**Hand-over after the visit to the school robotics team**

The team wants a student competition robot with a lift mast. It plays matches and scouts the field with a raised camera. The students build and mend their own machines, so it must come apart with hand tools. One robot is needed a year.

**Size.** When driving, no more than 480 mm either way in plan. With the mast down, no taller than 1.05 m wherever the camera points. Mass up to 12.5 kg.

**Driving.** Indoors on flat foam tiles. At least 0.6 m/s in any direction without turning first. Other robots will hit it, corners included.

**Camera.** It must rise by at least 450 mm within 2 s, with the lens then above 1.15 m. It aims from 15 degrees below level to straight up. The head must carry a payload of 0.2 kg.

**Balls.** Foam, 20 mm across. A student pushes them one at a time off a ledge that reaches 35 mm over the robot, 130 mm above the floor. The robot throws each at least 1.2 m. It need not pick up from the floor.

**Wall button.** Its centre is 165 mm above the floor. The robot must reach 35 mm past its own outline, press with 20 N and read the colour there. Whatever does this stays inside the outline while driving.

**Power and control.** 12 V. Two matches of 2.5 minutes on one battery, taking 20 A as the average. The battery is changed with the robot standing on its wheels. One hand switch cuts every drive. The team's phone, 130 x 66 x 9 mm, rides on board and runs the robot.

**Our side.** This goes to our prototype workshop for light machinery. Pieces that must match are drilled in separate jigs, so their hole spacings can differ by 0.09 mm. One fitter does the assembly.

## Design

**What the brief asks of each axis**

At 11 kg, each wheel carries about 27 N. The hard cases are a corner hit at full speed, 20 N on the button, and 0.2 kg on a head above 1.3 m. One robot a year rules out moulds and dies. I use slotted profile, laser-cut sheet, simple turned pieces and prints.

**Moving any way without turning**

A tank drive has to turn before it can go sideways. Four mecanum wheels need not, but along a diagonal they reach only 0.71 of their rims' speed. I choose four 100 mm omni wheels set across the corners, on a 330 mm square. The middles of all four sides stay free for the ball entry, button arm and battery.

At 150 rpm the rim runs at π x 0.1 x 2.5 = 0.79 m/s. That is the speed along a diagonal, the slowest direction. Along the sides it is 1.11 m/s. At the rated 0.65 N m each wheel pushes with 13 N, and all four together with 4 x 13 x 0.707 = 37 N along a side. Mecanum wheels would push harder, but with these motors they make only 0.56 m/s along a diagonal, and 20 N of push is enough.

Each wheel's 40:1 motor hangs in a slit clamp under the deck and drives its axle through two 40-tooth gears on 32 mm centres. The axle runs in two bronze bushes in a 32 mm channel.

**Corner hits and jigs that disagree**

Two bumpers of 2 mm 5052, with rolled ends, wrap the corners. Behind each corner a 6 mm pad fits inside the bumper's loop with 0.3 mm of play, so a hit at its height goes into the deck and not onto the wheel.

The wheel drives' clamps, channels and pads, the feed mount and the roller bars must sit exactly, because they set gear centres or take hits. Two round dowels leave no room for 0.09 mm of spacing error. So each pair has one dowel and one diamond pin. The 3 mm diamond pin has a 2.92 mm head and 1 mm lands, and allows √(1.5² - 1.46² + 0.5²) - 0.5 = 0.107 mm.

If a corner hit at 0.79 m/s stops the robot in 2 mm, the peak is 11 x 0.79² / 0.002 = 3.4 kN. Half of that on a land of 2 x 6 mm is about 140 MPa. 5052-H32 yields at about 193 MPa. Along a side, 1.11 m/s doubles the force to 6.8 kN. Even at 45 degrees to the pins, 6,800 x 0.707 / 2 / 12 = 200 MPa is too much.

Between the bumpers, two gaps of 182 mm would let a narrow corner in as far as the battery's plug. A bar of 2 mm 5052, bent to an angle, closes each. Its web hangs as low as the bumpers, and its ends stand 0.3 mm in front of their rolled ends, which back it. Its 70 mm flange is screwed down on the deck. At that height 3.4 kN in the middle of its 236 mm gives 3,400 x 236 / 4 = 200,000 N mm. Over 2 x 70² / 6 = 1,630 mm³ that is about 120 MPa, and 245 MPa at 1.11 m/s.

**Frame**

Posts, rails and mast are 15 mm 6063 profile, sawn to length. A welded frame would fix every position for good. Here parts slide along the slots, and M3 slot nuts with sprung balls stay where they are set. The deck is 4 mm 5052, with its pin holes reamed in one jig.

**Getting a ball from the ledge to the thrower**

A sloping tube is the simplest feed. To roll down 12 degrees into the throwing trough, the floor of its mouth would stand near 137 mm, above the ledge. So two driven rollers take the ball at 119 mm or lower. Their 18 mm gap grips the 20 mm ball. It goes round a bend under the deck and up a tube, a rise of about 95 mm that needs √(2 x 9.81 x 0.095) = 1.4 m/s. The tyres run at 4.9 m/s.

One 5:1 motor drives both rollers, one of them through an idler so that they turn against each other.

**Throwing from rest**

The rollers could throw the ball themselves, but its speed after the bend depends on friction. A swinging arm starts each ball from the same place at rest. Its motor drives it 2:1, and its nylon striker follows a clear trough. I estimate 3.7 m/s at 47 degrees, which without air drag gives 3.7² x sin 94° / 9.81 = 1.4 m. The swing stays inside the frame.

**A mast in two stages**

One moving rail needs fewer parts. With the fixed rail ending at 790 mm, 148 mm of overlap and 450 mm of stroke, its foot would hang at 192 mm. The thrown ball passes the mast about 200 mm up and would clip it. A taller fixed rail would lift the foot clear, at the price of a taller robot. With two stages of 250 mm, the moving rails stay above 390 mm. The price is a second cord and a second sliding joint.

A cord lifts stage 1, and a second cord lifts stage 2 by the same amount. With about 0.2 kg in stage 1 and 0.5 kg above it, payload included, the winch cord carries (0.2 + 2 x 0.5) x 9.81 = 12 N. The winch gives 25 N rated and 110 N at stall. At 240 mm/s the lift takes just over 1 s. The mast comes down by its own weight.

The sliders are milled acetal. Those at the rail tops have cheeks 14 mm deep on the next rail, with 0.05 mm of play a side. That allows 0.1 / 14 rad, or 0.4 degrees of twist at each joint.

**Aiming and pressing**

The head and its payload weigh about 0.3 kg and act at most 64 mm from the tilt axis: 0.3 x 9.81 x 0.064 = 0.19 N m. The servo is rated at 0.4 N m.

A second servo lowers the button arm. The drive does the pressing, so the force runs along the arm and hardly loads the servo's gears. Raised 62 degrees, the arm stands about 2 mm behind the bumper's face. A colour sensor looks out through its tip.

**Power and leads**

The 12 V, 3 Ah pack feeds a 30 A fuse, then a 30 A rocker switch on top of the frame, then a board with five fused outlets. Up to the board the leads are 2.5 mm². One motor controller sits on the deck. The other three, the servo controller, board and phone sit on a 3 mm polycarbonate panel, which is filled on the bench. The head's leads hang in a loop whose foot rises half as far as the head. The camera's lead crosses the tilt axis, so tilting takes no slack.

**Assembly and service**

Grommets and pins go into the bare deck first. Each rail gets its slot nuts before it joins the frame. Posts, feed, drive units and winch follow. The mast is slid together from below and stood on the deck before the top frame closes. The flicker, head, button arm and panel come next, then wheels, cradle and bumpers. The bars across the gaps follow the battery. The one on the battery's side has two screws with knurled knobs and lifts off by hand. The battery slides out sideways once its strap and plug are undone.

Slot nuts enter only at rail ends, so adding one later can mean opening a corner.

**Check against the brief**

- Plan: met, 423 x 430 mm driving, 464 mm with the arm out.
- Height, mast down: met, 880 mm looking ahead, 952 mm with the head turned right over.
- Mass: met so far, 11 kg estimated of 12.5 kg, without the winch brake.
- Speed: 0.79 m/s on the diagonal at 150 rpm; to be tested under load.
- Hits: missed at 1.11 m/s; wider pin lands and thicker bars are needed, or a softer stop. The pads behind the corners stand the estimated load, but its 0.79 m/s and 2 mm stop are assumed, so to be tested. A hit below the pads can bend the bumper onto the wheel, about 7 mm behind it, so it needs backing lower down. The bars keep a narrow corner out of the 182 mm gaps between the bumpers. A hard hit low on a bar's web will bend it, so it needs a stiffening fold; how far is to be tested.
- Hand tools: met for all that is screwed. Bushes are glued in, and the deck's pins are pressed in. Whether the team will change a worn bush together with its mount is still to be asked. One fitter can lift all 11 kg.
- Camera: met, 500 mm of lift in just over 1 s, lens at 1,306 mm or higher, 20 degrees down to past vertical. Close to the robot the floor is outside the middle of the picture.
- Payload 0.2 kg: met for winch and tilt servo; the sway of the raised mast is to be tested.
- Ball entry: height met, 119 mm. Whether every ball that rolls off the ledge drops between the tyres is to be tested. Throw: 1.4 m estimated, to be tested. Air drag can match a light ball's weight, so 1.2 m isn't shown until it is worked out with the ball's mass. Lively balls may fall back in the bend, so the foam must be dead. The team has yet to give both mass and foam.
- Button: height and reach met, 41 mm past the number plate. Raised, the arm is inside the outline, but only 2 mm behind the bumper's face, which a servo 1.3 degrees low would use up. An arm 5 mm shorter would double that room and still reach 36 mm, so it must be shortened. Reading the colour is to be tested. The drive has the 20 N; the servo's output bearing under that side load is to be tested.
- Two matches: met, 20 A x 5 min = 1.7 Ah of 3 Ah. Fuses are normally loaded to 75%, and 20 / 0.75 = 27 A, so the pack's own fuse, the main fuse and the battery plugs are 30 A types. With 20 A types there would be no margin.
- Battery change, phone and single switch: met, with a 46 mm pack in a 182 mm gap, a phone pocket of 130.6 x 66.6 mm and the switch ahead of the whole board.
- Jig error of 0.09 mm: met, but a 3 mm diamond pin pressed in 3 degrees askew leaves almost nothing spare, so pressing needs a guide.
- Weak spot, holding the mast safely with the power off: missed. The winch has no brake. With power off, only motor and gearbox drag hold the mast. The load is 12 N x 0.0158 m / 40 = 4.7 mN m at the rotor, against an estimated 7 mN m. If they drag less, the head can drop 500 mm onto a student's hands, so before release the winch needs a brake that grips when the power is off, at the price of some weight and current. Its type and place, the torque it must hold with room to spare, and its feed from behind the hand switch are still to be worked out.

The model still lacks the winch brake, the changes against hits and the shorter button arm.

design.py (build123d, millimetres) builds the pieces and their assembly, and ends with product, the parts list, where each made piece names the folder of its shop programs. Its other words: bodies: what moves as one, the first standing still; joins: how the copies of a body hold; joints: a tree, each at 0 in the pose drawn; stops: copies that meet at the end of a range; couples: gears, screws, belts and cables; rolls: how it runs on the floor; cables: drawn only; order: each copy with the way it comes from, and how far; show: about six seconds of the product at work; along: threaded on before the wire is fixed; yearly: how many are made in a year; spec: the ratings, loads, sizes and flows of such a product; drives: what moves each axis; tools: tool points with their payload. Part 1 of 3:

FILE: design.py
"""Student competition robot: X-drive base, feed rollers, flicker, side pusher and a cascade mast with a tilting camera."""
import math

from build123d import *


# ---------------------------------------------------------------- sizes
# M3 fasteners. Set screws, and screws into tapped metal or slot nuts, take medium threadlocker, except at the polycarbonate panel and under the thumb knobs.
M3, M3_CLEAR, M3_COARSE, M3_HEAD, NUT_H = 3, 3.4, 3.6, 5.5, 2.4
WASHER_T = 0.5
SET_SCREW, SET_SCREW_L = 4, 5
PILOT, TAPPING_L = 2.3, 13  # 2.9 tapping screws in plastic

# Slotted profile 15 x 15. Its M3 slot nuts have a sprung ball, which keeps each where it is set, with or without its screw
RAIL, RAIL_EDGE, RAIL_BORE, RAIL_TAP = 15, 0.5, 2.5, 12
SLOT, SLOT_LIP, SLOT_W, SLOT_H, SLOT_FLOOR = 3.4, 1.2, 5.8, 2.6, 2.4
HALF = RAIL / 2
SLOT_NUT, NUT_BALL = (-3.3, 5.7, 5.6), 3.6  # its ends and width, and the ball's place, from the thread

# Frame
POST_X, POST_Y, TOP, MID_TOP = 160, 98, 438, 275
DECK_Z, DECK_T = 72, 4
DECK_TOP = DECK_Z + DECK_T
POST_L, CROSS_L, SIDE_L = TOP - DECK_TOP, 2 * POST_X - RAIL, 2 * POST_Y - RAIL
SPINE_L, MIDDLE_POST_L = 205, TOP - RAIL - MID_TOP
SHEET, BEND_R = 2, 2
BRACKET_LEG, BRACKET_W, BRACKET_HOLE = 20, 14, 13
TAPE_W, WIDE_TAPE_W, TAPE_T = 16, 25, 0.4

# Bumpers
BUMPER_X, BUMPER_R, BUMPER_Y, BUMPER_H, BUMPER_END = 211, 60, 155, 55, 82
BUMPER_IN = BUMPER_X - 2 * BUMPER_R
TABS_W, TAB_PAST, RELIEF_W, RELIEF_H = (44, 16), 7, 2, 6  # outer and inner tabs
OUTER_TAB, INNER_TAB = (191, 68), (79, POST_Y)
PLATE_L, PLATE_H, PLATE_T, STRAP_Y, STRAP_W = 165, 53, 1, 14, 10
# A bar closes each gap between the bumpers; its ends stand 0.3 mm in front of their rolled ends
GAP_BAR_L, GAP_BAR_Y, GAP_BAR_FLANGE, GAP_BAR_SCREW, KNOB = 236, 207.5, 70, (110, 145), (12, 6, M3_HEAD)

# Kit channel 32 x 32 x 2: 8 mm holes at 16 mm pitch, 3.5 mm holes on a 16 mm circle
CHANNEL, CHANNEL_WALL, PITCH, BIG_HOLE, SMALL_HOLE = 32, 2, 16, 8, 3.5
SHORT_PITCHES, LONG_PITCHES = 5, 9

# Shafts, bushes, hubs and gears; the teeth are brushed with PTFE grease, and dowels or a common mount set every centre distance
BORE, AXLE_D, FLAT = 6, 5.96, 2.5
BUSH_D, BUSH_L, FLANGE_D, FLANGE_T, STAND_OFF = 7.97, 6, 11, 1.8, 2
HUB_D, HUB_L, SPIGOT_D, SPIGOT_L, SPIGOT_PLAY, HUB_CIRCLE = 22, 8, 10, 2, 0.05, 16
COLLAR_D, COLLAR_L, BOSS_D, EDGE = 14, 7, 16, 0.3
MODULE, BACKLASH, FACE = 0.8, 0.08, 6
PINION_Z, ROLLER_Z, GEAR_Z = 40, 35, 80
GEAR_HOLE, GEAR_HOLE_R, ARM_SCREWS = 7, 21, (14, 24)
PINION_CENTRES, ROLLER_CENTRES, FLICKER_CENTRES = (MODULE * (PINION_Z + teeth) / 2 for teeth in (PINION_Z, ROLLER_Z, GEAR_Z))
DOWEL, DOWEL_L, DOWEL_HOLE_L, BIG_DOWEL_L = 3, 8, 6, 12  # ISO 2338 m6, in holes reamed H7
# Each dowel is paired with a diamond pin, which only keeps the piece from turning; its lands stand square to the line of the pair within 3 degrees
DIAMOND_PLAY, DIAMOND_ANGLE = 0.08, 60
DIAMOND, BIG_DIAMOND = (1, 0.03), (2, 0.04)  # width of the lands, and the shank's interference in the deck

# Planetary gearmotor 37 mm with a central 6 mm flatted shaft, and its clamp
MOTOR_D, CAN_D, CAP_L, SHAFT_L = 37, 35.5, 15, 16
MOTORS = {"Gear": (95, 28), "Flicker": (85, 18), "Feed": (68, 18)}  # length over all, and of the gearbox
CLAMP_T, CLAMP_AXIS, CLAMP_EAR, CLAMP_W, CLAMP_R, CLAMP_BOLT, CLAMP_SLIT = 15, 22, 31.5, 58, 21, 24, 1.5
CLAMP_DOWEL, SEAT_EDGE = 17, 9
BLOCK_W, BLOCK_BOLT = 25, 8

# Omni wheels and drive units; u runs out along a diagonal, v across it
WHEEL_R, WHEEL_U, WHEEL_HALF, SPOKE_R, RIVET_R = 50, 233, 6, 47, 30
OMNI_N, OMNI_AXIS, OMNI_L, OMNI_PLAY, OMNI_BORE, PIN_D = 10, 43, 21, 0.3, 2.6, 2.5
CHANNEL_U = WHEEL_U - WHEEL_HALF - HUB_L - STAND_OFF - CHANNEL / 2
GEAR_U = CHANNEL_U - CHANNEL / 2 - STAND_OFF - HUB_L - FACE
MOTOR_U, MOTOR_V = GEAR_U - HUB_L - STAND_OFF, PINION_CENTRES
CLAMP_U = POST_Y * math.sqrt(2) + MOTOR_V - CLAMP_BOLT  # its inner screw also holds the base rail
WHEEL_AXLE_L = WHEEL_U - WHEEL_HALF + SPIGOT_L - GEAR_U
PAD_T, PAD_Y, PAD_BOLT, PAD_PLAY = DECK_Z - WHEEL_R - CHANNEL / 2, 104, 24, 0.3
PAD_WINDOW, PAD_PORT = (WHEEL_U + 1, 100, 20), (258, 14)  # u, length and width; u and diameter
CORNERS = [(-1, -1), (1, -1), (1, 1), (-1, 1)]

# Feed rollers, on two bars. The motor's pinion drives one directly and the other through an idler, so that they turn against each other
ROLLER_D, ROLLER_W, ROLLER_X, ROLLER_AXIS, TYRE_T, HEAD_SINK = 68, 26, -180, 85, 6, 3
BAR_T, BAR_H, BAR_L, BAR_SCREW, BAR_DOWEL, BARS_X = 8, 16, 106, 20, 10, (-186, -141)
FEED_MOTOR_X, FEED_MOTOR_Y, FEED_MOTOR_Z = -93, PINION_CENTRES / 2, DECK_TOP + CLAMP_AXIS
ROLLER_Y = FEED_MOTOR_Y + math.sqrt(ROLLER_CENTRES ** 2 - (FEED_MOTOR_Z - ROLLER_AXIS) ** 2)
FEED_GEAR_X, FEED_MOUNT_X, NIP_X = FEED_MOTOR_X - SHAFT_L, FEED_MOTOR_X + CLAMP_T / 2, ROLLER_X + ROLLER_W / 2
ROLLER_AXLE_X = BARS_X[0] - BAR_T / 2 - STAND_OFF - COLLAR_L
ROLLER_AXLE_L = FEED_GEAR_X + FACE - ROLLER_AXLE_X

# Mast
MAST_X, MAST_Y, MAST_TOP, MAST_GAP = -45, 72, 790, 4
STAGE_L, STAGES_Z = 420, (396, 408)
TRAVEL = 250  # of each stage
MAST_PITCH = RAIL + MAST_GAP
SLIDER_L, SLIDER_W, SLIDER_SCREW, SLIDER_PAST, SLIDER_PLAY, TONGUE_L, TONGUE_H, SLIDER_SINK = 50, 14, 15, 4, 0.15, 18, 7.5, 6.5
CHEEK_L, CHEEK_T, CHEEK_H, CHEEK_PLAY, CHEEK_TAPER, GUIDE_SCREWS = 20, 3, 18, 0.05, 6, (-17, 1)  # the play is milled to the measured rail
SHEAVE_D, SHEAVE_W, GROOVE_R, CORD_D, PULLEY_DROP = 24, 7, 1, 1.5, 12
SPACER_L, SPACER_D, STUD_FOOT, GUARD_W, GUARD_GAP, GUARD_LEG = 3, 7.5, 14, 12, 0.8, 11
BEARING = (5, 16, 5)  # 625: bore, outside, width
ANCHOR_W, ANCHOR_H, ANCHOR_L, ANCHOR_SCREW, EYE_D, EYE_X = 18.5, 8, 20, 5, 2.2, 8.5
EYE_Z, CORD_R = SPACER_L + BEARING[2] / 2, MAST_PITCH - EYE_X
MAGNET_D, MAGNET_T, ANCHORS_Z = 6, 3, (726, 462, 428)
HOME_Z = ANCHORS_Z[1] - ANCHOR_L / 2 - MAGNET_T

# Winch
WINCH_Y, WINCH_Z, LONG_CHANNEL = 16, DECK_TOP + CHANNEL + CLAMP_AXIS, (-8, -16)
DRUM_X, DRUM_L, DRUM_D, DRUM_SOCKET, DISC_D = 13, 35, 30, 10, (52, 64)
KNOT_HOLE, WOUND_L = 3, 22
WINCH_MOTOR_X = DRUM_X + DRUM_L + SHEET + HUB_L + STAND_OFF
WINCH_CLAMP_X = WINCH_MOTOR_X + CLAMP_T / 2
SHORT_AXLE_L = COLLAR_L + 2 * STAND_OFF + CLAMP_T + HUB_L + FACE

# Flicker. From its rest it drives the ball along the trough, lets it go at 3.7 m/s, and brakes; its swing stays inside the frame
FLICKER_Y, FLICKER_Z, FLICKER_ROOT, FLICKER_L, FLICKER_RANGE = -60, MID_TOP - RAIL - CLAMP_AXIS, 10, 105, (-101, 20)
FLICKER_MOTOR_Y = FLICKER_Y - FLICKER_CENTRES
GEAR_OUT, ARM_SPACER_T, ARM_SPACER_W = CLAMP_T / 2 + STAND_OFF + HUB_L, 4, 10
ARM_OUT = GEAR_OUT + FACE + ARM_SPACER_T + HALF
STRIKER_R, STRIKER_W, STRIKER_BACK, STRIKER_SCREW = (100, 127.5), 19, 16, 107

# The way of the 20 mm foam balls: dropped between the running rollers, they are shot down through the 18 mm nip,
# round a bend under the deck and up a clear tube into the flicker's clear trough
CHUTE_D, CHUTE_WALL, RISER_X, BEND_Z, INLET_Z = 22, 1.5, -124, 60, 68
FIN_T, FIN_W, FIN_TOP, CHUTE_SCREW, CHUTE_FLANGE = 3, 12, 112, 18, 3
CREST_Z, CREST_R, CREST_YAW, CREST_FALL = 114, 20, -45, 12
TROUGH_X, TROUGH_W, TROUGH_WALL, TROUGH_R, TROUGH_ARC, TROUGH_SCREW = MAST_X - ARM_OUT, 23, 2, (104, 130), (-112, -40), -74

# Standard servo 40 x 20, holes on 48 x 10; z = 0 under its ears
SERVO_L, SERVO_W, SERVO_AXIS, SERVO_UNDER, SERVO_OVER, EAR_L, EAR_T = 40, 20, 10, 27, 9, 54, 2.5
SERVO_HOLES = [(SERVO_AXIS + i * 24, j * 5) for i in (-1, 1) for j in (-1, 1)]
HORN_D, HORN_Z, HORN_T, HORN_HOLE = 20, 12, 2.5, 7
HORN_TOP = HORN_Z + HORN_T

# Head; its sizes run from the pivot: forward and down; HEAD_Y is its middle in the robot's y
PIVOT, HEAD_TILT, HEAD_RANGE = (-112, 81.5, 866), 10, (-10, 160)
HEAD_W, HEAD_H, HEAD_T, HEAD_WALL, HEAD_BACK, HEAD_DROP, HEAD_Y = 62, 70, 20, 2, 22, 5, 77
HEAD_SCREWS_Z, HEAD_LEG_T = (800, 820), 4
LID_SCREWS = [(i * 26, j * 30) for i in (-1, 1) for j in (-1, 1)]
LENS_AT, LENS_D, CAMERA, CAMERA_SCREW, CAMERA_POST = (0, -8), 8, 32, 13, 11
ARM_HOLES, ARM_HOLE_DROP, ARM_REACH, ARM_TOP = (-8, 8), 14, 34, 11
ARM_FLANGE, HEAD_Z = (29, 21), HEAD_Y - PIVOT[1] - HORN_TOP

# Side pusher
SERVO_PLATE_T = 3
PUSHER = (-141, POST_Y - HALF - SERVO_PLATE_T, 168)
PUSHER_ARM_T, PUSHER_ARM_W, PUSHER_HEAD, PUSHER_HEAD_T, PUSHER_BOLT, PUSHER_RANGE = 5, 16, (76, 112), 14, (84, 11), (-20, 62)  # raised, it is stowed behind the bumper
PUSHER_SCREWS_Z = (140, 196)

# Pads, holders
FOAM_T, FOAM_Z, FOAM_H, FOAM_LEGS, FOAM_CUT, SIDE_PAD_L = 10, 305, 72, (64, 30), 24, 76
BANK, BANK_L, BANK_Y, HOLDER_SCREWS, FOOT_T = 22, 98, -8, (-22, 36), 4
GUIDE_Y, GUIDE_L, GUIDE_H = -8, 26, 13
CUSHION, SQUEEZED, POCKET_PLAY = (16, 20, 4), 2.8, 0.3  # foam that holds battery, phone and power bank in their pockets
BATTERY, BATTERY_AT, CRADLE_WALL, CRADLE_EARS = (46, 116, 44), (23, 28), 3, [(0, -71), (-34, 42), (34, 42)]
PACK_PROUD, PACK_STRAP, PACK_STRAP_Z, PACK_PLUG_AT = 3, (20, 1.2), -25, (66, 114, 62)

# Panel and electrics; places on the panel are (y, z)
PANEL_X, PANEL_T, PANEL_W, PANEL_Z, PANEL_R = POST_X + HALF, 3, 300, (84, 436), (35, 15)  # the lower corners clear the wheels
PANEL_SCREWS = [(j * POST_Y, z) for j in (-1, 1) for z in (125, 260, 390)]
CONTROLLER, SERVO_BOX, HUB_BOX, LUG = (64, 64, 20), (64, 40, 20), (80, 32, 14), 9
PLUGS, PLUG_IN, PLUG_OUT = {"Power plug": (10, 5), "USB plug": (8, 5), "Motor plug": (10, 6), "Servo plug": (3, 8)}, 5, 6
SUPPLY_PORT, USB_PORT, PORT_A, PORT_B = ("Power plug", 22, 10), ("USB plug", 11, 10), ("Motor plug", -4, 10), ("Motor plug", -16, 10)  # along the side, and up
SERVO_PORTS = [("Power plug", 10, 14), ("USB plug", -2, 14), *[("Servo plug", y, 6) for y in (-6, -1, 4, 9)]]
CONTROLLERS_AT, DECK_CONTROLLER = [(-57, 197), (45, 197), (-57, 122)], (72, -57)
SERVO_BOX_AT, HUB_AT, BOARD_AT, PHONE_AT = (-57, 260), (28, 382), (45, 260), (-20, 324)
PHONE, PHONE_WALL, PHONE_SCREWS = (130, 66, 9), 3, [(55, 40), (-73, -24)]
BOARD, BOARD_HOLE, BOARD_SPACER = (84, 50, 1.6), 3.2, 6
BOARD_HOLES = [(i * (BOARD[0] / 2 - 4), j * (BOARD[1] / 2 - 4)) for i in (-1, 1) for j in (-1, 1)]
OUTLETS = [(x, -14) for x in (-26, -13, 0, 13, 26)]  # XT30 sockets, each under its fuse
INLET, INLET_GAP, POLE_GAP = (-36, 6), 7.2, 5  # XT60 inlet
SWITCH_BOX, SWITCH_RIB, SWITCH_Y, SWITCH_Z, SWITCH_HOLE, SWITCH_TAB = (18, 34, 60), 22, 4, 400, (11, 28), (5, -26)
PLUG, PLUG_AT, FUSE_HOLDER, FUSE_AT, FUSE_SLOPE = (16, 9, 26), (140, -150, 278), (12, 44), (-88, 346), 20
CLIP_T, CLIP_W, CLIP_REACH, LEAD_CLIP, LEAD_CLIP_REACH, LEAD_CLIPS_Z = 1, 10, 12, 5, 9, (798, 700, 500)
DECK_GROMMET, LEAD_GROMMET, GROMMET_LIP = (26, DECK_T, 23), (4.5, HEAD_WALL, 2), 1.5  # hole, wall and bore
MARKER, MARKER_AT, REAR_PLATE, REAR_PLATE_AT = (42, 64), (-128, 250), (22, 120), (-118, 156)

X, Y, Z = Vector(1, 0, 0), Vector(0, 1, 0), Vector(0, 0, 1)
BASE = (Align.CENTER, Align.CENTER, Align.MIN)
UNDER = (Align.CENTER, Align.CENTER, Align.MAX)


def polar(r, degrees):
    return r * math.cos(math.radians(degrees)), r * math.sin(math.radians(degrees))


def diagonal(corner, u, v):
    """A point of a drive unit in the plan; v runs toward the bumper's outer wall."""
    return corner[0] * (u + v) / math.sqrt(2), corner[1] * (u - v) / math.sqrt(2)


def mouths(part, bore):
    """The rims of the bores of one diameter, for their lead-in chamfers."""
    return [e for e in part.edges().filter_by(GeomType.CIRCLE) if abs(2 * e.radius - bore) < 1e-6]


def lugs(size):
    """The two screw holes in opposite corners of a bought case."""
    return [(i * (size[0] - LUG) / 2, i * (size[1] - LUG) / 2) for i in (-1, 1)]


def on_panel(centre, points):
    return [(centre[0] - x, centre[1] + y) for x, y in points]


HUB_HOLES = [polar(HUB_CIRCLE / 2, 45 + 90 * k) for k in range(4)]
LONG_CHANNEL_SCREWS = [(LONG_CHANNEL[0], LONG_CHANNEL[1] + j * 3.5 * PITCH) for j in (-1, 1)]
WINCH_CHANNEL_SCREWS = [(WINCH_CLAMP_X, WINCH_Y + j * CLAMP_BOLT) for j in (-1, 1)]
CRADLE_SCREWS = [(BATTERY_AT[0] + x, BATTERY_AT[1] + y) for x, y in CRADLE_EARS]
FEED_SCREWS = [(FEED_MOUNT_X, FEED_MOTOR_Y + j * CLAMP_BOLT) for j in (-1, 1)]
CHUTE_SCREWS = [(RISER_X, j * CHUTE_SCREW) for j in (-1, 1)]
# In pairs: the dowel, then its diamond pin
FEED_DOWELS = [*[(x, j * BAR_DOWEL) for x in BARS_X for j in (-1, 1)], *[(FEED_MOUNT_X, FEED_MOTOR_Y + j * CLAMP_DOWEL) for j in (-1, 1)]]
CLAMP_DOWELS = [diagonal(c, CLAMP_U, MOTOR_V + s * CLAMP_DOWEL) for c in CORNERS for s in (-1, 1)]
CHANNEL_DOWELS = [diagonal(c, CHANNEL_U, s * PITCH) for c in CORNERS for s in (1, -1)]
DECK_DOWELS = [*[(*at, DOWEL) for at in FEED_DOWELS + CLAMP_DOWELS], *[(*at, BIG_HOLE) for at in CHANNEL_DOWELS]]
PAD_DOWELS = [(*diagonal((1, 1), CHANNEL_U, s * PITCH), BIG_HOLE) for s in (-1, 1)]
GAP_BAR_TAPS = [(i * GAP_BAR_SCREW[0], j * GAP_BAR_SCREW[1], M3) for i, j in CORNERS]
DECK_CONTROLLER_SCREWS = [(DECK_CONTROLLER[0] + x, DECK_CONTROLLER[1] + y) for x, y in lugs(CONTROLLER)]
DECK_HOLES = [
    *[(i * x, j * y) for i, j in CORNERS for x, y in ((POST_X, POST_Y), OUTER_TAB, INNER_TAB)],
    *[diagonal(c, CHANNEL_U, s * PAD_BOLT) for c in CORNERS for s in (-1, 1)],
    *[diagonal(c, CLAMP_U, MOTOR_V + s * CLAMP_BOLT) for c in CORNERS for s in (-1, 1)],
    *[(x, j * BAR_SCREW) for x in BARS_X for j in (-1, 1)],
    *FEED_SCREWS, *CHUTE_SCREWS, (TROUGH_X, TROUGH_SCREW),
    (MAST_X, MAST_Y), *LONG_CHANNEL_SCREWS, *WINCH_CHANNEL_SCREWS, *CRADLE_SCREWS, *DECK_CONTROLLER_SCREWS]
DECK_QUARTER = [(198, 110), (124, 184), (100, 160), (100, 106)]
CABLE_WAYS = [(24, -70), (128, 0)]
DECK_PORTS = [*[(*at, DECK_GROMMET[0]) for at in CABLE_WAYS], (RISER_X, 0, CHUTE_D + 1), (110, 58, 24), (-48, -50, 30), (168, 40, 24), (168, -40, 24)]  # for cables and balls; the others lighten it
PANEL_HOLES = [
    *PANEL_SCREWS, *[p for at in CONTROLLERS_AT for p in on_panel(at, lugs(CONTROLLER))], *on_panel(SERVO_BOX_AT, lugs(SERVO_BOX)),
    *on_panel(HUB_AT, lugs(HUB_BOX)), *on_panel(PHONE_AT, PHONE_SCREWS), *on_panel(BOARD_AT, BOARD_HOLES)]


# ---------------------------------------------------------------- profile, channel and bar
def rail_outline():
    """The profile's corners, anticlockwise."""
    lip = HALF - SLOT_LIP
    right = [(HALF - RAIL_EDGE, HALF), (SLOT / 2, HALF), (SLOT / 2, lip), (SLOT_W / 2, lip), (SLOT_W / 2, lip - SLOT_H),
             (SLOT / 2, lip - SLOT_H), (SLOT / 2, SLOT_FLOOR + RAIL_EDGE), (SLOT / 2 - RAIL_EDGE, SLOT_FLOOR)]
    side, points = right + [(-x, y) for x, y in reversed(right)], []
    for _ in range(4):
        points, side = points + side, [(-y, x) for x, y in side]
    return points


def rail(length, tapped=False):
    with BuildPart() as part:
        with BuildSketch():
            Polygon(*rail_outline(), align=None)
            Circle(RAIL_BORE / 2, mode=Mode.SUBTRACT)
        extrude(amount=length)
        if tapped:
            Cylinder(M3 / 2, RAIL_TAP, align=BASE, mode=Mode.SUBTRACT)
    return part.part


def make_post():
    return rail(POST_L, tapped=True)


def make_cross_rail():
    return rail(CROSS_L)


def make_side_rail():
    return rail(SIDE_L)


def make_spine_rail():
    return rail(SPINE_L)


def make_middle_post():
    return rail(MIDDLE_POST_L)


def make_mast_rail():
    return rail(MAST_TOP - DECK_TOP, tapped=True)


def make_stage_rail():
    return rail(STAGE_L)


def make_flicker_arm():
    return rail(FLICKER_L)


def channel_pattern(pitches):
    """(along, across, diameter) of the holes in each face."""
    xs = [(k - (pitches - 1) / 2) * PITCH for k in range(pitches)]
    return ([(x, 0, BIG_HOLE) for x in xs] + [(x + PITCH / 2, 0, SMALL_HOLE) for x in xs[:-1]]
            + [(x, j * PITCH / 2, SMALL_HOLE) for x in xs[::2] for j in (-1, 1)])


def channel(pitches):
    with BuildPart() as part:
        with BuildSketch(Plane.YZ):
            Rectangle(CHANNEL, CHANNEL, align=(Align.CENTER, Align.MIN))
            with Locations((0, CHANNEL_WALL)):
                Rectangle(CHANNEL - 2 * CHANNEL_WALL, CHANNEL, align=(Align.CENTER, Align.MIN), mode=Mode.SUBTRACT)
        extrude(amount=pitches * PITCH / 2, both=True)
        for plane, depth in ((Plane.XY, CHANNEL_WALL), (Plane.XZ.shift_origin((0, 0, CHANNEL / 2)), CHANNEL / 2)):
            with BuildSketch(plane):
                for d in (BIG_HOLE, SMALL_HOLE):
                    with Locations([(x, y) for x, y, size in channel_pattern(pitches) if size == d]):
                        Circle(d / 2)
            extrude(amount=depth, both=True, mode=Mode.SUBTRACT)
    return part.part


def make_short_channel():
    return channel(SHORT_PITCHES)


def make_long_channel():
    return channel(LONG_PITCHES)


def make_bearing_block():
    with BuildPart() as part:
        with BuildSketch():
            with Locations((0, CLAMP_EAR / 2 - CLAMP_AXIS)):
                Rectangle(BLOCK_W, CLAMP_EAR)
            Circle(BIG_HOLE / 2, mode=Mode.SUBTRACT)
        extrude(amount=CLAMP_T / 2, both=True)
        chamfer(mouths(part, BIG_HOLE), EDGE)
        with Locations(Plane.XZ), Locations((-BLOCK_BOLT, 0), (BLOCK_BOLT, 0)):
            Hole(M3_CLEAR / 2)
    return part.part


def make_roller_bar():
    with BuildPart() as part:
        Box(BAR_L, BAR_T, BAR_H, align=BASE)
        with Locations(Plane.XZ), Locations([(i * ROLLER_Y, ROLLER_AXIS - DECK_TOP) for i in (-1, 1)]):
            Hole(BIG_HOLE / 2)
        chamfer(mouths(part, BIG_HOLE), EDGE)
        with Locations((-BAR_SCREW, 0), (BAR_SCREW, 0)):
            Hole(M3 / 2)
        with Locations((-BAR_DOWEL, 0), (BAR_DOWEL, 0)):
            Hole(DOWEL / 2)
    return part.part


def make_cord_anchor():
    """The cord is knotted through the eye, which overhangs the gap between the rails."""
    with BuildPart() as part:
        with Locations((-HALF, 0, 0)):
            Box(ANCHOR_W, ANCHOR_L, ANCHOR_H, align=(Align.MIN, Align.CENTER, Align.MIN))
        with Locations((0, -ANCHOR_SCREW), (0, ANCHOR_SCREW)):
            Hole(M3_CLEAR / 2)
        with Locations(Pos(EYE_X, 0, EYE_Z) * Rot(90, 0, 0)):
            Hole(EYE_D / 2)
    return part.part


# ---------------------------------------------------------------- sheet
def make_deck():
    with BuildPart() as part:
        with BuildSketch() as plan:
            half = DECK_QUARTER + [(-x, y) for x, y in reversed(DECK_QUARTER)]
            Polygon(*half, *[(-x, -y) for x, y in half], align=None)
            fillet(plan.vertices(), 5)
            with Locations(DECK_HOLES):
                Circle(M3_CLEAR / 2, mode=Mode.SUBTRACT)
            for x, y, d in DECK_PORTS + DECK_DOWELS + GAP_BAR_TAPS:
                with Locations((x, y)):
                    Circle(d / 2, mode=Mode.SUBTRACT)
            with Locations((NIP_X, 0)):
                RectangleRounded(ROLLER_W + 3, 2 * ROLLER_Y + ROLLER_D + 2, 2, mode=Mode.SUBTRACT)
            with Locations([(NIP_X + (ROLLER_W + HUB_L) / 2 - 2, j * ROLLER_Y) for j in (-1, 1)]):
                RectangleRounded(HUB_L + 6, HUB_D - 4, 2, mode=Mode.SUBTRACT)
            with Locations([(FEED_GEAR_X + FACE / 2 - 3, j * ROLLER_Y) for j in (-1, 1)]):
                RectangleRounded(2 * FACE + 6, MODULE * ROLLER_Z, 2, mode=Mode.SUBTRACT)
        extrude(amount=DECK_T)
    return part.part


def bent_section(a, b):
    """An angle with legs a and b along x and y from its outer corner."""
    with BuildSketch() as section:
        Polygon((0, 0), (a, 0), (a, SHEET), (SHEET, SHEET), (SHEET, b), (0, b), align=None)
        fillet(section.vertices().sort_by_distance((SHEET, SHEET, 0))[0], BEND_R)
        fillet(section.vertices().sort_by_distance((0, 0, 0))[0], BEND_R + SHEET)
    return section.sketch


def angle_bracket(width, shift):
    """Legs along x and z; the two holes stand shift to either side of the middle."""
    section = bent_section(BRACKET_LEG, BRACKET_LEG)
    with BuildPart() as part:
        with BuildSketch(Plane.XZ):
            add(section)
        extrude(amount=width / 2, both=True)
        ends = [e for e in part.edges() if abs(e.length - SHEET) < 1e-6 and max(e.center().X, e.center().Z) > BRACKET_LEG - 1e-6]
        fillet(ends, 2)
        with Locations((BRACKET_HOLE, shift, 0), Pos(0, -shift, BRACKET_HOLE) * Rot(0, 90, 0)):
            Hole(M3_CLEAR / 2)
    return part.part


def make_corner_bracket():
    return angle_bracket(BRACKET_W, 0)


def make_mast_bracket():
    return angle_bracket(BRACKET_W + POST_Y - MAST_Y, (POST_Y - MAST_Y) / 2)


GUARD_HOLE = SHEAVE_D / 2 + GUARD_GAP + SHEET


def make_pulley_guard():
    """The leg along z lies over the sheave, too close for the cord to jump out."""
    section = bent_section(GUARD_HOLE + GUARD_W / 2, GUARD_LEG)
    with BuildPart() as part:
        with BuildSketch(Plane.XZ):
            add(section)
        extrude(amount=GUARD_W / 2, both=True)
        fillet(part.edges().filter_by(Axis.Z).group_by(Axis.X)[-1], 4)
        with Locations((GUARD_HOLE, 0)):
            Hole(M3_CLEAR / 2)
    return part.part


def make_bumper():
    """Drawn for the +x side, with its top edge at z = 0."""
    centre, drop = BUMPER_X - BUMPER_R, BEND_R + SHEET + 1
    tabs = [(BUMPER_X, OUTER_TAB), (BUMPER_IN + SHEET, INNER_TAB)]
    sections = [bent_section(wall - x + TAB_PAST, drop) for wall, (x, _) in tabs]
    with BuildPart() as part:
        with BuildSketch():
            with Locations((centre, 0)):
                SlotCenterToCenter(2 * BUMPER_Y, 2 * BUMPER_R, rotation=90)
                SlotCenterToCenter(2 * BUMPER_Y, 2 * (BUMPER_R - SHEET), rotation=90, mode=Mode.SUBTRACT)
            with Locations((BUMPER_IN, 0)):
                Rectangle(4 * SHEET, 2 * BUMPER_END, mode=Mode.SUBTRACT)
        extrude(amount=-BUMPER_H)
        for (wall, (x, y)), section, width in zip(tabs, sections, TABS_W):
            for j in (-1, 1):
                with Locations((wall, j * y, 0)):
                    Box(4 * SHEET, width, drop, align=UNDER, mode=Mode.SUBTRACT)
                    with Locations([(0, s * (width + RELIEF_W) / 2, 0) for s in (-1, 1)]):
                        Box(4 * SHEET, RELIEF_W, RELIEF_H, align=UNDER, mode=Mode.SUBTRACT)
                with BuildSketch(Plane((wall, j * y, 0), x_dir=-X, z_dir=-Y)):
                    add(section)
                extrude(amount=width / 2, both=True)
                with Locations((x, j * y, 0)):
                    Hole(M3_CLEAR / 2, 2 * SHEET)
    return part.part


def make_gap_bar():
    """From the outer corner, the flange runs along x and the web along z, as low as the bumpers."""
    section = bent_section(GAP_BAR_FLANGE, SHEET + DECK_T + BUMPER_H)
    with BuildPart() as part:
        with BuildSketch(Plane.XZ):
            add(section)
        extrude(amount=GAP_BAR_L / 2, both=True)
        fillet(part.edges().filter_by(Axis.Z).group_by(Axis.X)[-1], 4)
        fillet(part.edges().filter_by(Axis.X).group_by(Axis.Z)[-1], 4)
        with Locations([(GAP_BAR_Y - GAP_BAR_SCREW[1], s * GAP_BAR_SCREW[0]) for s in (-1, 1)]):
            Hole(M3_COARSE / 2)
    return part.part


def make_channel_pad():
    """Drawn in place for the corner at +x, +y. It carries the axle's channel, and runs on round the wheel to back the bumper's loop."""
    at, r = lambda u, v=0: diagonal((1, 1), u, v), BUMPER_R - SHEET - PAD_PLAY
    with BuildPart() as part:
        with BuildSketch() as plan:
            with Locations((BUMPER_X - BUMPER_R, 0)):
                SlotCenterToCenter(2 * BUMPER_Y, 2 * r, rotation=90)
            with Locations(at(CHANNEL_U - CHANNEL / 2 + BUMPER_R)):
                Rectangle(2 * BUMPER_R, 4 * BUMPER_R, rotation=45, mode=Mode.INTERSECT)
            with Locations((0, PAD_Y)):
                Rectangle(BUMPER_X, BUMPER_Y, align=Align.MIN, mode=Mode.INTERSECT)
            fillet([v for v in plan.vertices() if abs(v.Y - BUMPER_Y) > 1], 3)
            with Locations(at(PAD_WINDOW[0])):
                SlotOverall(*PAD_WINDOW[1:], rotation=-45, mode=Mode.SUBTRACT)
            for x, y, d in [(*at(PAD_PORT[0]), PAD_PORT[1]), *[(*at(CHANNEL_U, s * PAD_BOLT), 4.5) for s in (-1, 1)], *PAD_DOWELS]:
                with Locations((x, y)):
                    Circle(d / 2, mode=Mode.SUBTRACT)
        extrude(amount=PAD_T / 2, both=True)
    return part.part


def make_arm_spacer():
    """Holds the flicker's arm off the plane of the gears."""
    with BuildPart() as part:
        with BuildSketch():
            SlotCenterPoint((sum(ARM_SCREWS) / 2, 0), (ARM_SCREWS[1], 0), ARM_SPACER_W)
            with Locations([(r, 0) for r in ARM_SCREWS]):
                Circle(M3_CLEAR / 2, mode=Mode.SUBTRACT)
        extrude(amount=ARM_SPACER_T)
    return part.part


def spool_disc(d, bore):
    with BuildPart() as part:
        with BuildSketch():
            Circle(d / 2)
            Circle(bore / 2 + 0.1, mode=Mode.SUBTRACT)
            with Locations(HUB_HOLES):
                Circle(M3_CLEAR / 2, mode=Mode.SUBTRACT)
            with PolarLocations((d + DRUM_D) / 4, 8, 22.5):
                Circle((d - DRUM_D) / 10, mode=Mode.SUBTRACT)
        extrude(amount=SHEET)
    return part.part


def make_small_disc():
    return spool_disc(DISC_D[0], BORE)


def make_large_disc():
    return spool_disc(DISC_D[1], SPIGOT_D)


def label(length, height, radius):
    with BuildPart() as part:
        with BuildSketch():
            RectangleRounded(length, height, radius)
        extrude(amount=PLATE_T)
    return part.part


def make_number_plate():
    return label(PLATE_L, PLATE_H, 1)


def make_rear_plate():
    return label(*REAR_PLATE, 1)


def make_marker():
    return label(*MARKER, 14)


def make_side_pad():
    with BuildPart() as part:
        with BuildSketch():
            RectangleRounded(SIDE_PAD_L, FOAM_H, 6)
        extrude(amount=FOAM_T)
    return part.part


def make_corner_pad():
    """Formed hot round a post; the origin is the centre of the bend, the legs run along +y and +x."""
    with BuildPart() as part:
        with BuildSketch():
            Circle(2 * FOAM_T)
            Circle(FOAM_T, mode=Mode.SUBTRACT)
            Rectangle(2 * FOAM_T, 2 * FOAM_T, align=Align.MAX, mode=Mode.INTERSECT)
            with Locations((-2 * FOAM_T, 0)):
                Rectangle(FOAM_T, FOAM_LEGS[0], align=Align.MIN)
            with Locations((0, -2 * FOAM_T)):
                Rectangle(FOAM_LEGS[1], FOAM_T, align=Align.MIN)
        extrude(amount=FOAM_H)
        chamfer(part.edges().filter_by(Axis.Y).group_by(Axis.X)[-1].sort_by(Axis.Z)[0], FOAM_CUT)
    return part.part


def make_panel():
    """x and y here are y and z of the robot."""
    with BuildPart() as part:
        with BuildSketch() as plan:
            with Locations((0, sum(PANEL_Z) / 2)):
                Rectangle(PANEL_W, PANEL_Z[1] - PANEL_Z[0])
            for end, radius in zip((0, -1), PANEL_R):
                fillet(plan.vertices().group_by(Axis.Y)[end], radius)
            with Locations(PANEL_HOLES):
                Circle(SMALL_HOLE / 2, mode=Mode.SUBTRACT)
        extrude(amount=PANEL_T)
    return part.part


def make_servo_plate():
    """In the servo's frame: x runs down, y away from the post."""
    post = -POST_X - PUSHER[0]
    screws = [(PUSHER[2] - z, post) for z in PUSHER_SCREWS_Z]
    with BuildPart() as part:
        with BuildSketch() as plan:
            Polygon((-43, post - HALF), (41, post - HALF), (41, 14), (-21, 14), (-21, post + HALF), (-43, post + HALF), align=None)
            fillet(plan.vertices(), 2)
            with Locations((SERVO_AXIS, 0)):
                Rectangle(SERVO_L + 0.6, SERVO_W + 0.6, mode=Mode.SUBTRACT)
            with Locations(*SERVO_HOLES, screws[0]):
                Circle(M3_CLEAR / 2, mode=Mode.SUBTRACT)
            with Locations(screws[1]):
                SlotCenterToCenter(18, M3_CLEAR, mode=Mode.SUBTRACT)
        extrude(amount=-SERVO_PLATE_T)
    return part.part


def make_pusher_arm():
    with BuildPart() as part:
        with BuildSketch():
            Circle(HORN_D / 2 + 2)
            Rectangle(PUSHER_HEAD[0] + 2, PUSHER_ARM_W, align=(Align.MIN, Align.CENTER))
            with Locations((PUSHER_HEAD[0], 0)):
                RectangleRounded(28, 32, 3, align=(Align.MIN, Align.CENTER))
            with Locations((0, HORN_HOLE), (0, -HORN_HOLE), PUSHER_BOLT, (PUSHER_BOLT[0], -PUSHER_BOLT[1])):
                Circle(M3_COARSE / 2, mode=Mode.SUBTRACT)
        extrude(amount=PUSHER_ARM_T)
    return part.part


def make_tilt_arm():
    """Lies on the horn at z = 0; x runs forward, y up, and the flange hangs before the head."""
    front, low = HEAD_BACK + HEAD_T, HEAD_DROP - 1
    section = bent_section(front + SHEET, ARM_REACH + SHEET)
    with BuildPart() as part:
        with BuildSketch(Plane((front + SHEET, ARM_TOP, SHEET), x_dir=-X, z_dir=-Y)):
            add(section)
        extrude(amount=ARM_TOP + low)
        Cylinder(ARM_TOP, SHEET, align=BASE)
        with Locations((front, -low, -ARM_REACH)):
            Box(SHEET, ARM_FLANGE[1], ARM_FLANGE[0], align=(Align.MIN, Align.MAX, Align.MIN))
        with Locations((-HORN_HOLE, 0), (HORN_HOLE, 0)):
            Hole(M3_CLEAR / 2)
        with Locations([Pos(front, -HEAD_DROP - ARM_HOLE_DROP, HEAD_Z + s) * Rot(0, 90, 0) for s in ARM_HOLES]):
            Hole(M3_CLEAR / 2)
    return part.part


# ---------------------------------------------------------------- turned and milled
def turned(profile):
    """The half section (radius, z) of a turned piece."""
    with BuildSketch(Plane.XZ) as section:
        Polygon(*profile, align=None)
    return section.sketch


def set_screw_hole(z):
    return Plane((0, 0, z), z_dir=X)


def axle(length):
    with BuildPart() as part:
        Cylinder(AXLE_D / 2, length, align=BASE)
        chamfer(part.edges().filter_by(GeomType.CIRCLE), EDGE)
        with Locations((FLAT, 0, 0)):
            Box(BORE, BORE, length, align=(Align.MIN, Align.CENTER, Align.MIN), mode=Mode.SUBTRACT)
    return part.part


def make_wheel_axle():
    return axle(WHEEL_AXLE_L)


def make_roller_axle():
    return axle(ROLLER_AXLE_L)


def make_short_axle():
    return axle(SHORT_AXLE_L)


def stepped(bore, *steps):
    """Half section of a sleeve from z = 0 through steps of (diameter, length), with its ends chamfered."""
    outside, z = [], 0
    for d, length in steps:
        outside, z = outside + [(d / 2, z), (d / 2, z + length)], z + length
    first, last = outside[0][0], outside[-1][0]
    return [(bore / 2, 0), (first - EDGE, 0), (first, EDGE), *outside[1:-1], (last, z - EDGE), (last - EDGE, z), (bore / 2, z)]


BUSH = stepped(BORE, (FLANGE_D, FLANGE_T), (BUSH_D, BUSH_L))
HUB = stepped(BORE, (HUB_D, HUB_L), (SPIGOT_D - SPIGOT_PLAY, SPIGOT_L))
COLLAR = stepped(BORE, (COLLAR_D, COLLAR_L))
PULLEY_SPACER = stepped(3.1, (SPACER_D, SPACER_L))
PULLEY_STUD = stepped(3.1, (STUD_FOOT, SPACER_L / 2), (SPACER_D, SPACER_L / 2), (BEARING[0] - 0.02, BEARING[2] - 0.3))
DRUM = stepped(BORE, (DRUM_D, DRUM_L))
BOARD_STUD = stepped(M3_CLEAR, (6.5, BOARD_SPACER))


def sleeve(profile):
    section = turned(profile)
    with BuildPart() as part:
        revolve(section, Axis.Z)
    return part.part


def make_bush():
    section = turned(BUSH)
    with BuildPart() as part:
        revolve(section, Axis.Z)
        chamfer(mouths(part, BORE), EDGE)
    return part.part


def make_pulley_spacer():
    return sleeve(PULLEY_SPACER)


def make_pulley_stud():
    return sleeve(PULLEY_STUD)


def make_drum():
    """Its bore takes the motor's shaft at one end and the stub axle at the other."""
    section = turned(DRUM)
    with BuildPart() as part:
        revolve(section, Axis.Z)
        chamfer(mouths(part, BORE), EDGE)
        with Locations(HUB_HOLES):
            Hole(M3_CLEAR / 2)
        with Locations(set_screw_hole(DRUM_SOCKET / 2)):
            Cylinder(SET_SCREW / 2, DRUM_D, align=BASE, mode=Mode.SUBTRACT)
        with Locations(Pos(0, 0, DRUM_L - DRUM_SOCKET) * Rot(90, 0, 0)):  # the cord is knotted through here
            Hole(KNOT_HOLE / 2)
    return part.part


def make_board_spacer():
    return sleeve(BOARD_STUD)


def make_hub():
    section = turned(HUB)
    with BuildPart() as part:
        revolve(section, Axis.Z)
        chamfer(mouths(part, BORE), EDGE)
        with Locations(HUB_HOLES):
            Hole(M3 / 2)
        with Locations(set_screw_hole(HUB_L / 2)):
            Cylinder(SET_SCREW / 2, HUB_D, align=BASE, mode=Mode.SUBTRACT)
    return part.part


def make_collar():
    section = turned(COLLAR)
    with BuildPart() as part:
        revolve(section, Axis.Z)
        chamfer(mouths(part, BORE), EDGE)
        with Locations(set_screw_hole(COLLAR_L / 2)):
            Cylinder(SET_SCREW / 2, COLLAR_D, align=BASE, mode=Mode.SUBTRACT)
    return part.part


def toothed(teeth):
    """Involute outline, 20 degrees, with a tooth on +x."""
    pitch = MODULE * teeth / 2
    base, root, tip = pitch * math.cos(math.radians(20)), pitch - 1.25 * MODULE, pitch + MODULE
    involute = lambda r: math.degrees(math.tan(math.acos(base / r)) - math.acos(base / r))
    half = lambda r: 90 / teeth - math.degrees(BACKLASH / 2 / pitch) + involute(pitch) - involute(max(r, base))
    with BuildSketch() as outline:
        with BuildLine():
            for k in range(teeth):
                a = 360 * k / teeth
                rise, fall = ([polar(r, a + s * half(r)) for r in (root, pitch, tip)] for s in (-1, 1))
                ThreePointArc(*rise)
                Line(rise[2], fall[2])
                ThreePointArc(*reversed(fall))
                Line(fall[0], polar(root, a + 360 / teeth - half(root)))
        make_face()
    return outline.sketch


def bossed_gear(teeth):
    outline = toothed(teeth)
    with BuildPart() as part:
        extrude(outline, FACE, dir=Z)
        Cylinder(BOSS_D / 2, FACE + HUB_L, align=BASE)
        chamfer(part.edges().group_by(Axis.Z)[-1], EDGE)
        Hole(BORE / 2)
        chamfer(mouths(part, BORE), EDGE)
        with Locations(set_screw_hole(FACE + HUB_L / 2)):
            Cylinder(SET_SCREW / 2, BOSS_D, align=BASE, mode=Mode.SUBTRACT)
    return part.part


def make_pinion():
    return bossed_gear(PINION_Z)


def make_roller_gear():
    return bossed_gear(ROLLER_Z)


GEAR_WINDOWS = [polar(GEAR_HOLE_R, 22.5 + 45 * k) for k in range(8)]
GEAR_SCREWS = HUB_HOLES + [(r, 0) for r in ARM_SCREWS]


def make_flicker_gear():
    outline = toothed(GEAR_Z)
    with BuildPart() as part:
        extrude(outline, FACE, dir=Z)
        Hole(SPIGOT_D / 2)
        chamfer(mouths(part, SPIGOT_D), EDGE)
        with Locations(GEAR_WINDOWS):
            Hole(GEAR_HOLE / 2)
        with Locations(GEAR_SCREWS):
            Hole(M3_CLEAR / 2)
    return part.part


GROOVE_ROOT = CORD_R - CORD_D / 2
SHEAVE_SEAT, SHEAVE_BORE = BEARING[1] + 0.04, 14


def make_sheave():
    """The bearing goes in from the top against the shoulder, with retaining compound."""
    lip, r, mid = (SHEAVE_W - BEARING[2]) / 2, SHEAVE_D / 2, SHEAVE_W / 2
    section = turned([(SHEAVE_BORE / 2, 0), (r, 0), (r, mid - GROOVE_R), (GROOVE_ROOT, mid - GROOVE_R), (GROOVE_ROOT, mid + GROOVE_R), (r, mid + GROOVE_R),
                      (r, SHEAVE_W), (SHEAVE_SEAT / 2 + EDGE, SHEAVE_W), (SHEAVE_SEAT / 2, SHEAVE_W - EDGE), (SHEAVE_SEAT / 2, lip), (SHEAVE_BORE / 2, lip)])
    with BuildPart() as part:
        revolve(section, Axis.Z)
    return part.part


def make_tyre():
    with BuildPart() as part:
        Cylinder(ROLLER_D / 2, ROLLER_W, align=BASE)
        Hole(ROLLER_D / 2 - TYRE_T)
    return part.part


def clamp_ends(centres):
    return -(centres + SEAT_EDGE if centres else CLAMP_W / 2), CLAMP_W / 2


def clamp_outline(centres):
    near, far = clamp_ends(centres)
    with BuildSketch() as outline:
        with Locations(((near + far) / 2, CLAMP_EAR / 2 - CLAMP_AXIS)):
            RectangleRounded(far - near, CLAMP_EAR, 1)
        Circle(CLAMP_R)
        fillet([v for v in outline.vertices() if abs(math.hypot(v.X, v.Y) - CLAMP_R) < 1e-6], 3.5)
    return outline.sketch


def motor_clamp(centres=0, dowels=True):
    """With centres, the ear that isn't slit runs on to a seat for the bushes of the driven shaft."""
    outline = clamp_outline(centres)
    with BuildPart() as part:
        extrude(outline, CLAMP_T / 2, both=True)
        Hole(MOTOR_D / 2)
        if centres:
            with Locations((-centres, 0)):
                Hole(BIG_HOLE / 2)
        chamfer(mouths(part, MOTOR_D) + mouths(part, BIG_HOLE), EDGE)
        Box(CLAMP_W, CLAMP_SLIT, CLAMP_T, align=(Align.MIN, Align.CENTER, Align.CENTER), mode=Mode.SUBTRACT)
        with Locations(Plane.XZ), Locations((-CLAMP_BOLT, 0), (CLAMP_BOLT, 0)):
            Hole(M3_CLEAR / 2)
        if dowels:
            with Locations(Plane.XZ.offset(CLAMP_AXIS)), Locations((-CLAMP_DOWEL, 0), (CLAMP_DOWEL, 0)):
                Hole(DOWEL / 2, DOWEL_HOLE_L)
    return part.part


def make_motor_clamp():
    return motor_clamp()


def make_feed_mount():
    return motor_clamp(PINION_CENTRES)


def make_flicker_mount():
    return motor_clamp(FLICKER_CENTRES, dowels=False)


SLIDER_T, NECK_W, TONGUE_W = MAST_GAP - SLIDER_PLAY, SLOT - 2 * SLIDER_PLAY, SLOT_W - 0.4
TONGUE_Z = MAST_GAP + SLOT_LIP + SLIDER_PLAY


def make_slider():
    """Screwed to one rail; its T-shaped tongue runs in the next rail's slot."""
    with BuildPart() as part:
        Box(SLIDER_L, SLIDER_W, SLIDER_T, align=BASE)
        Box(TONGUE_L, NECK_W, TONGUE_Z, align=BASE)
        with Locations((0, 0, TONGUE_Z)):
            Box(TONGUE_L, TONGUE_W, TONGUE_H - TONGUE_Z, align=BASE)
        with Locations([(i * SLIDER_SCREW, 0, SLIDER_T) for i in (-1, 1)]):
            CounterBoreHole(M3_CLEAR / 2, SLIDER_SINK / 2, SLIDER_T - SHEET)
    return part.part


CHEEK_IN, GUIDE_TONGUE = HALF + CHEEK_PLAY, (SLIDER_L - TONGUE_L) / 2
CHEEK_OUT, CHEEK_END = CHEEK_IN + CHEEK_T, CHEEK_L - SLIDER_L / 2
CHEEK = [(-SLIDER_L / 2, CHEEK_OUT), (-SLIDER_L / 2, CHEEK_IN + 0.5), (2 - SLIDER_L / 2, CHEEK_IN), (CHEEK_END, CHEEK_IN), (CHEEK_END, CHEEK_OUT)]


def guide_outline():
    half = [(-SLIDER_L / 2, CHEEK_OUT), (CHEEK_END, CHEEK_OUT), (CHEEK_END + CHEEK_TAPER, SLIDER_W / 2), (SLIDER_L / 2, SLIDER_W / 2)]
    with BuildSketch() as outline:
        Polygon(*[(x, -y) for x, y in half], *reversed(half), align=None)
        fillet(outline.vertices().group_by(Axis.X)[2], 4.5)
    return outline.sketch


def make_mast_guide():
    """A slider for the top of a rail, with two cheeks that hug the next rail's sides and keep it from twisting."""
    outline = guide_outline()
    with BuildPart() as part:
        extrude(outline, SLIDER_T, dir=Z)
        with BuildSketch():
            Polygon(*CHEEK, align=None)
            mirror(about=Plane.XZ)
        extrude(amount=CHEEK_H, dir=Z)
        with Locations((GUIDE_TONGUE, 0, 0)):
            Box(TONGUE_L, NECK_W, TONGUE_Z, align=BASE)
        with Locations((GUIDE_TONGUE, 0, TONGUE_Z)):
            Box(TONGUE_L, TONGUE_W, TONGUE_H - TONGUE_Z, align=BASE)
        with Locations([(x, 0, SLIDER_T) for x in GUIDE_SCREWS]):
            CounterBoreHole(M3_CLEAR / 2, SLIDER_SINK / 2, SLIDER_T - SHEET)
    return part.part


# ---------------------------------------------------------------- printed
def pipe(path, diameter):
    with BuildPart() as part:
        with BuildSketch(Plane(path @ 0, z_dir=path % 0)):
            Circle(diameter / 2)
        sweep(path=path)
    return part.part


def chute_flange():
    with BuildSketch() as flange:
        with Locations((RISER_X, 0)):
            SlotOverall(2 * CHUTE_SCREW + 12, CHUTE_D + 2 * CHUTE_WALL - 6, rotation=90)
        with Locations(CHUTE_SCREWS):
            Circle(M3_CLEAR / 2, mode=Mode.SUBTRACT)
    return flange.sketch


def make_feed_bend():
    """Drawn in place. It hangs under the deck; two fins rise through the nip and keep the ball in the middle of the tyres."""
    outside, r = CHUTE_D + 2 * CHUTE_WALL, (RISER_X - NIP_X) / 2
    with BuildLine(Plane.XZ) as path:
        Line((NIP_X, INLET_Z), (NIP_X, BEND_Z))
        ThreePointArc((NIP_X, BEND_Z), (NIP_X + r, BEND_Z - r), (RISER_X, BEND_Z))
        Line((RISER_X, BEND_Z), (RISER_X, DECK_Z))
    tube, bore, flange = pipe(path.wire(), outside), pipe(path.wire(), CHUTE_D), chute_flange()
    with BuildPart() as part:
        add(tube)
        with Locations((NIP_X, 0, INLET_Z)):
            Box(CHUTE_D + 2 * FIN_T, outside + 1, 6, align=UNDER)
        with BuildSketch(Plane.XY.offset(DECK_Z)):
            add(flange)
        extrude(amount=-CHUTE_FLANGE)
        add(bore, mode=Mode.SUBTRACT)
        with BuildSketch(Plane.XZ.shift_origin((NIP_X, 0, 0))):
            inner, outer = CHUTE_D / 2 + 0.1, CHUTE_D / 2 + FIN_T
            Polygon((inner, INLET_Z), (outer, INLET_Z), (outer, FIN_TOP), (outer - 1, FIN_TOP), (inner, FIN_TOP - 6), align=None)
            mirror(about=Plane.YZ)
        extrude(amount=FIN_W / 2, both=True)
    return part.part

def trough_section(width, inner, outer):
    """Across the trough or the striker: x is the radius from the flicker's axis, and the outer end is half round."""
    with BuildSketch() as section:
        with Locations((outer - width / 2, 0)):
            Rectangle(outer - width / 2 - inner, width, align=(Align.MAX, Align.CENTER))
            Circle(width / 2)
    return section.sketch


def make_ball_trough():
    """Drawn in place. The tube brings the ball over the feed gears; the trough follows the striker's circle, and its closed end is the flicker's rest."""
    centre, yaw = Vector(TROUGH_X, FLICKER_Y, FLICKER_Z), Vector(*polar(1, CREST_YAW), 0)
    across = lambda angle: Plane(centre, x_dir=(0, *polar(1, angle)), z_dir=(0, *polar(1, angle + 90)))
    crest, reach = Vector(CREST_R, CREST_Z) + Vector(polar(CREST_R, 90 - CREST_FALL)), (TROUGH_X - RISER_X) / yaw.X
    with BuildLine(Plane((RISER_X, 0, 0), x_dir=yaw, z_dir=yaw.cross(Z))) as path:
        Line((0, DECK_TOP), (0, CREST_Z))
        CenterArc((CREST_R, CREST_Z), CREST_R, 180, -90 - CREST_FALL)
        Line((crest.X, crest.Y), (reach, crest.Y - (reach - crest.X) * math.tan(math.radians(CREST_FALL))))
    tube, bore, flange = pipe(path.wire(), CHUTE_D + 2 * CHUTE_WALL), pipe(path.wire(), CHUTE_D), chute_flange()
    wall = across(TROUGH_ARC[0]) * trough_section(TROUGH_W + 2 * TROUGH_WALL, TROUGH_R[0], TROUGH_R[1] + TROUGH_WALL)
    room = across(TROUGH_ARC[0]) * trough_section(TROUGH_W, TROUGH_R[0] - CHUTE_D, TROUGH_R[1])
    swing, rest = Axis(centre, X), across(FLICKER_RANGE[0]).offset(-STRIKER_BACK)
    with BuildPart() as hollow:
        revolve(room, swing, TROUGH_ARC[1] - TROUGH_ARC[0] + 5)
        split(bisect_by=rest)
    with BuildPart() as part:
        revolve(wall, swing, TROUGH_ARC[1] - TROUGH_ARC[0])
        split(bisect_by=rest.offset(-TROUGH_WALL))
        add(tube)
        with BuildSketch(Plane.XY.offset(DECK_TOP)):
            add(flange)
            with Locations((TROUGH_X, TROUGH_SCREW + 5)):
                RectangleRounded(16, 24, 3)
            with Locations((TROUGH_X, TROUGH_SCREW)):
                Circle(M3_CLEAR / 2, mode=Mode.SUBTRACT)
        extrude(amount=CHUTE_FLANGE)
        with Locations((TROUGH_X, FLICKER_Y - 2, DECK_TOP)):
            Box(12, 4, FLICKER_Z - TROUGH_R[1] - DECK_TOP + 2, align=BASE)
        add([bore, hollow.part], mode=Mode.SUBTRACT)
    return part.part


def make_striker():
    """A blunt cap on the end of the flicker's arm; x is the radius from the flicker's axis, and the face at +z drives the ball."""
    section = trough_section(STRIKER_W, *STRIKER_R)
    with BuildPart() as part:
        with BuildSketch(Plane.XY.offset(STRIKER_W / 2)):
            add(section)
        extrude(amount=-STRIKER_W / 2 - STRIKER_BACK)
        with Locations((FLICKER_ROOT + FLICKER_L, 0, 0)):
            Box(FLICKER_L, RAIL + POCKET_PLAY, RAIL + POCKET_PLAY, align=(Align.MAX, Align.CENTER, Align.CENTER), mode=Mode.SUBTRACT)
        with Locations(Pos(STRIKER_SCREW, 0, -STRIKER_BACK) * Rot(180, 0, 0)):
            CounterBoreHole(M3_CLEAR / 2, 3.2, STRIKER_BACK - HALF - FOOT_T, STRIKER_BACK)
    return part.part


def make_roller_core():
    """Screwed to a hub on its top face."""
    r = ROLLER_D / 2 - TYRE_T
    with BuildPart() as part:
        Cylinder(r, ROLLER_W, align=BASE)
        with Locations((0, 0, 3)):
            Cylinder(r - 3, ROLLER_W, align=BASE, mode=Mode.SUBTRACT)
        with PolarLocations(r / 2, 5):
            Box(r - 2, 2, ROLLER_W, align=BASE)
        Cylinder(HUB_D / 2 + 2, ROLLER_W, align=BASE)
        with Locations((0, 0, ROLLER_W)):
            CounterBoreHole(BORE / 2 + POCKET_PLAY, SPIGOT_D / 2 + 0.15, SPIGOT_L + 0.5)
        with Locations(Rot(180, 0, 0)), Locations(HUB_HOLES):
            CounterBoreHole(M3_CLEAR / 2, 3.2, HEAD_SINK)
    return part.part


HEAD_LEG_X = MAST_X - 2 * MAST_PITCH - HALF - PIVOT[0]


def make_servo_block():
    """In the servo's frame: x runs toward the mast, y down. A cup on a leg, open at the top, so that the servo drops in with its lead on."""
    wall, leg = 2.5, PIVOT[2] - HEAD_SCREWS_Z[0] + 8
    with BuildPart() as part:
        with BuildSketch():
            with Locations((SERVO_AXIS, 0)):
                RectangleRounded(EAR_L + 1, SERVO_W + 2 * wall, 3)
        extrude(amount=-TAPPING_L)
        with Locations((SERVO_AXIS, 0, 0)):
            Box(SERVO_L + 2 * wall, SERVO_W + 2 * wall, SERVO_UNDER + wall, align=UNDER)
        with Locations((HEAD_LEG_X, 0, MAST_Y - PIVOT[1])):
            Box(HEAD_LEG_T, leg, RAIL, align=(Align.MAX, Align.MIN, Align.CENTER))
            Box(RAIL, PIVOT[2] - STAGES_Z[1] - STAGE_L, RAIL, align=(Align.MIN, Align.MIN, Align.CENTER))
        from_top = (Align.CENTER, Align.MAX, Align.MAX)
        with Locations((SERVO_AXIS, SERVO_W / 2 + POCKET_PLAY, 0)):
            Box(SERVO_L + 2 * POCKET_PLAY, 2 * SERVO_W, SERVO_UNDER + 0.5, align=from_top, mode=Mode.SUBTRACT)
        with Locations((SERVO_AXIS, SERVO_W / 2 + POCKET_PLAY, -TAPPING_L)):  # the lead and its grommet pass here
            Box(2 * SERVO_L, 2 * SERVO_W, SERVO_UNDER + 0.5 - TAPPING_L, align=from_top, mode=Mode.SUBTRACT)
        with Locations(SERVO_HOLES):
            Hole(PILOT / 2, TAPPING_L - 1)
        with Locations([Pos(HEAD_LEG_X, PIVOT[2] - z, MAST_Y - PIVOT[1]) * Rot(0, 90, 0) for z in HEAD_SCREWS_Z]):
            Hole(M3_CLEAR / 2)
    return part.part


CAMERA_SCREWS = [(LENS_AT[0] + i * CAMERA_SCREW, LENS_AT[1] + i * CAMERA_SCREW) for i in (-1, 1)]
HEAD_PORT = (HEAD_W / 2, 18, 12)  # in the far side, near the pivot


def make_head_shell():
    """Its front face is z = 0, y runs up."""
    depth = HEAD_T - HEAD_WALL
    with BuildPart() as part:
        with BuildSketch():
            RectangleRounded(HEAD_W, HEAD_H, 2.5)
        extrude(amount=depth)
        with Locations((0, 0, HEAD_WALL)):
            Box(HEAD_W - 2 * HEAD_WALL, HEAD_H - 2 * HEAD_WALL, depth, align=BASE, mode=Mode.SUBTRACT)
        with Locations(LID_SCREWS):
            Box(7, 7, depth, align=BASE)
        with Locations(CAMERA_SCREWS):
            Cylinder(3.2, HEAD_WALL + CAMERA_POST, align=BASE)
        with Locations((0, 0, depth)), Locations(LID_SCREWS):
            Hole(PILOT / 2, TAPPING_L - 1)
        with Locations((0, 0, HEAD_WALL + CAMERA_POST)), Locations(CAMERA_SCREWS):
            Hole(PILOT / 2, TAPPING_L - 1)
        with Locations(LENS_AT):
            Hole(LENS_D / 2)
        with Locations([(s, HEAD_H / 2 - ARM_HOLE_DROP) for s in ARM_HOLES]):
            Hole(M3_CLEAR / 2)
        with Locations(Pos(*HEAD_PORT) * Rot(0, 90, 0)):
            Hole(LEAD_GROMMET[0] / 2, 2 * HEAD_WALL)
    return part.part
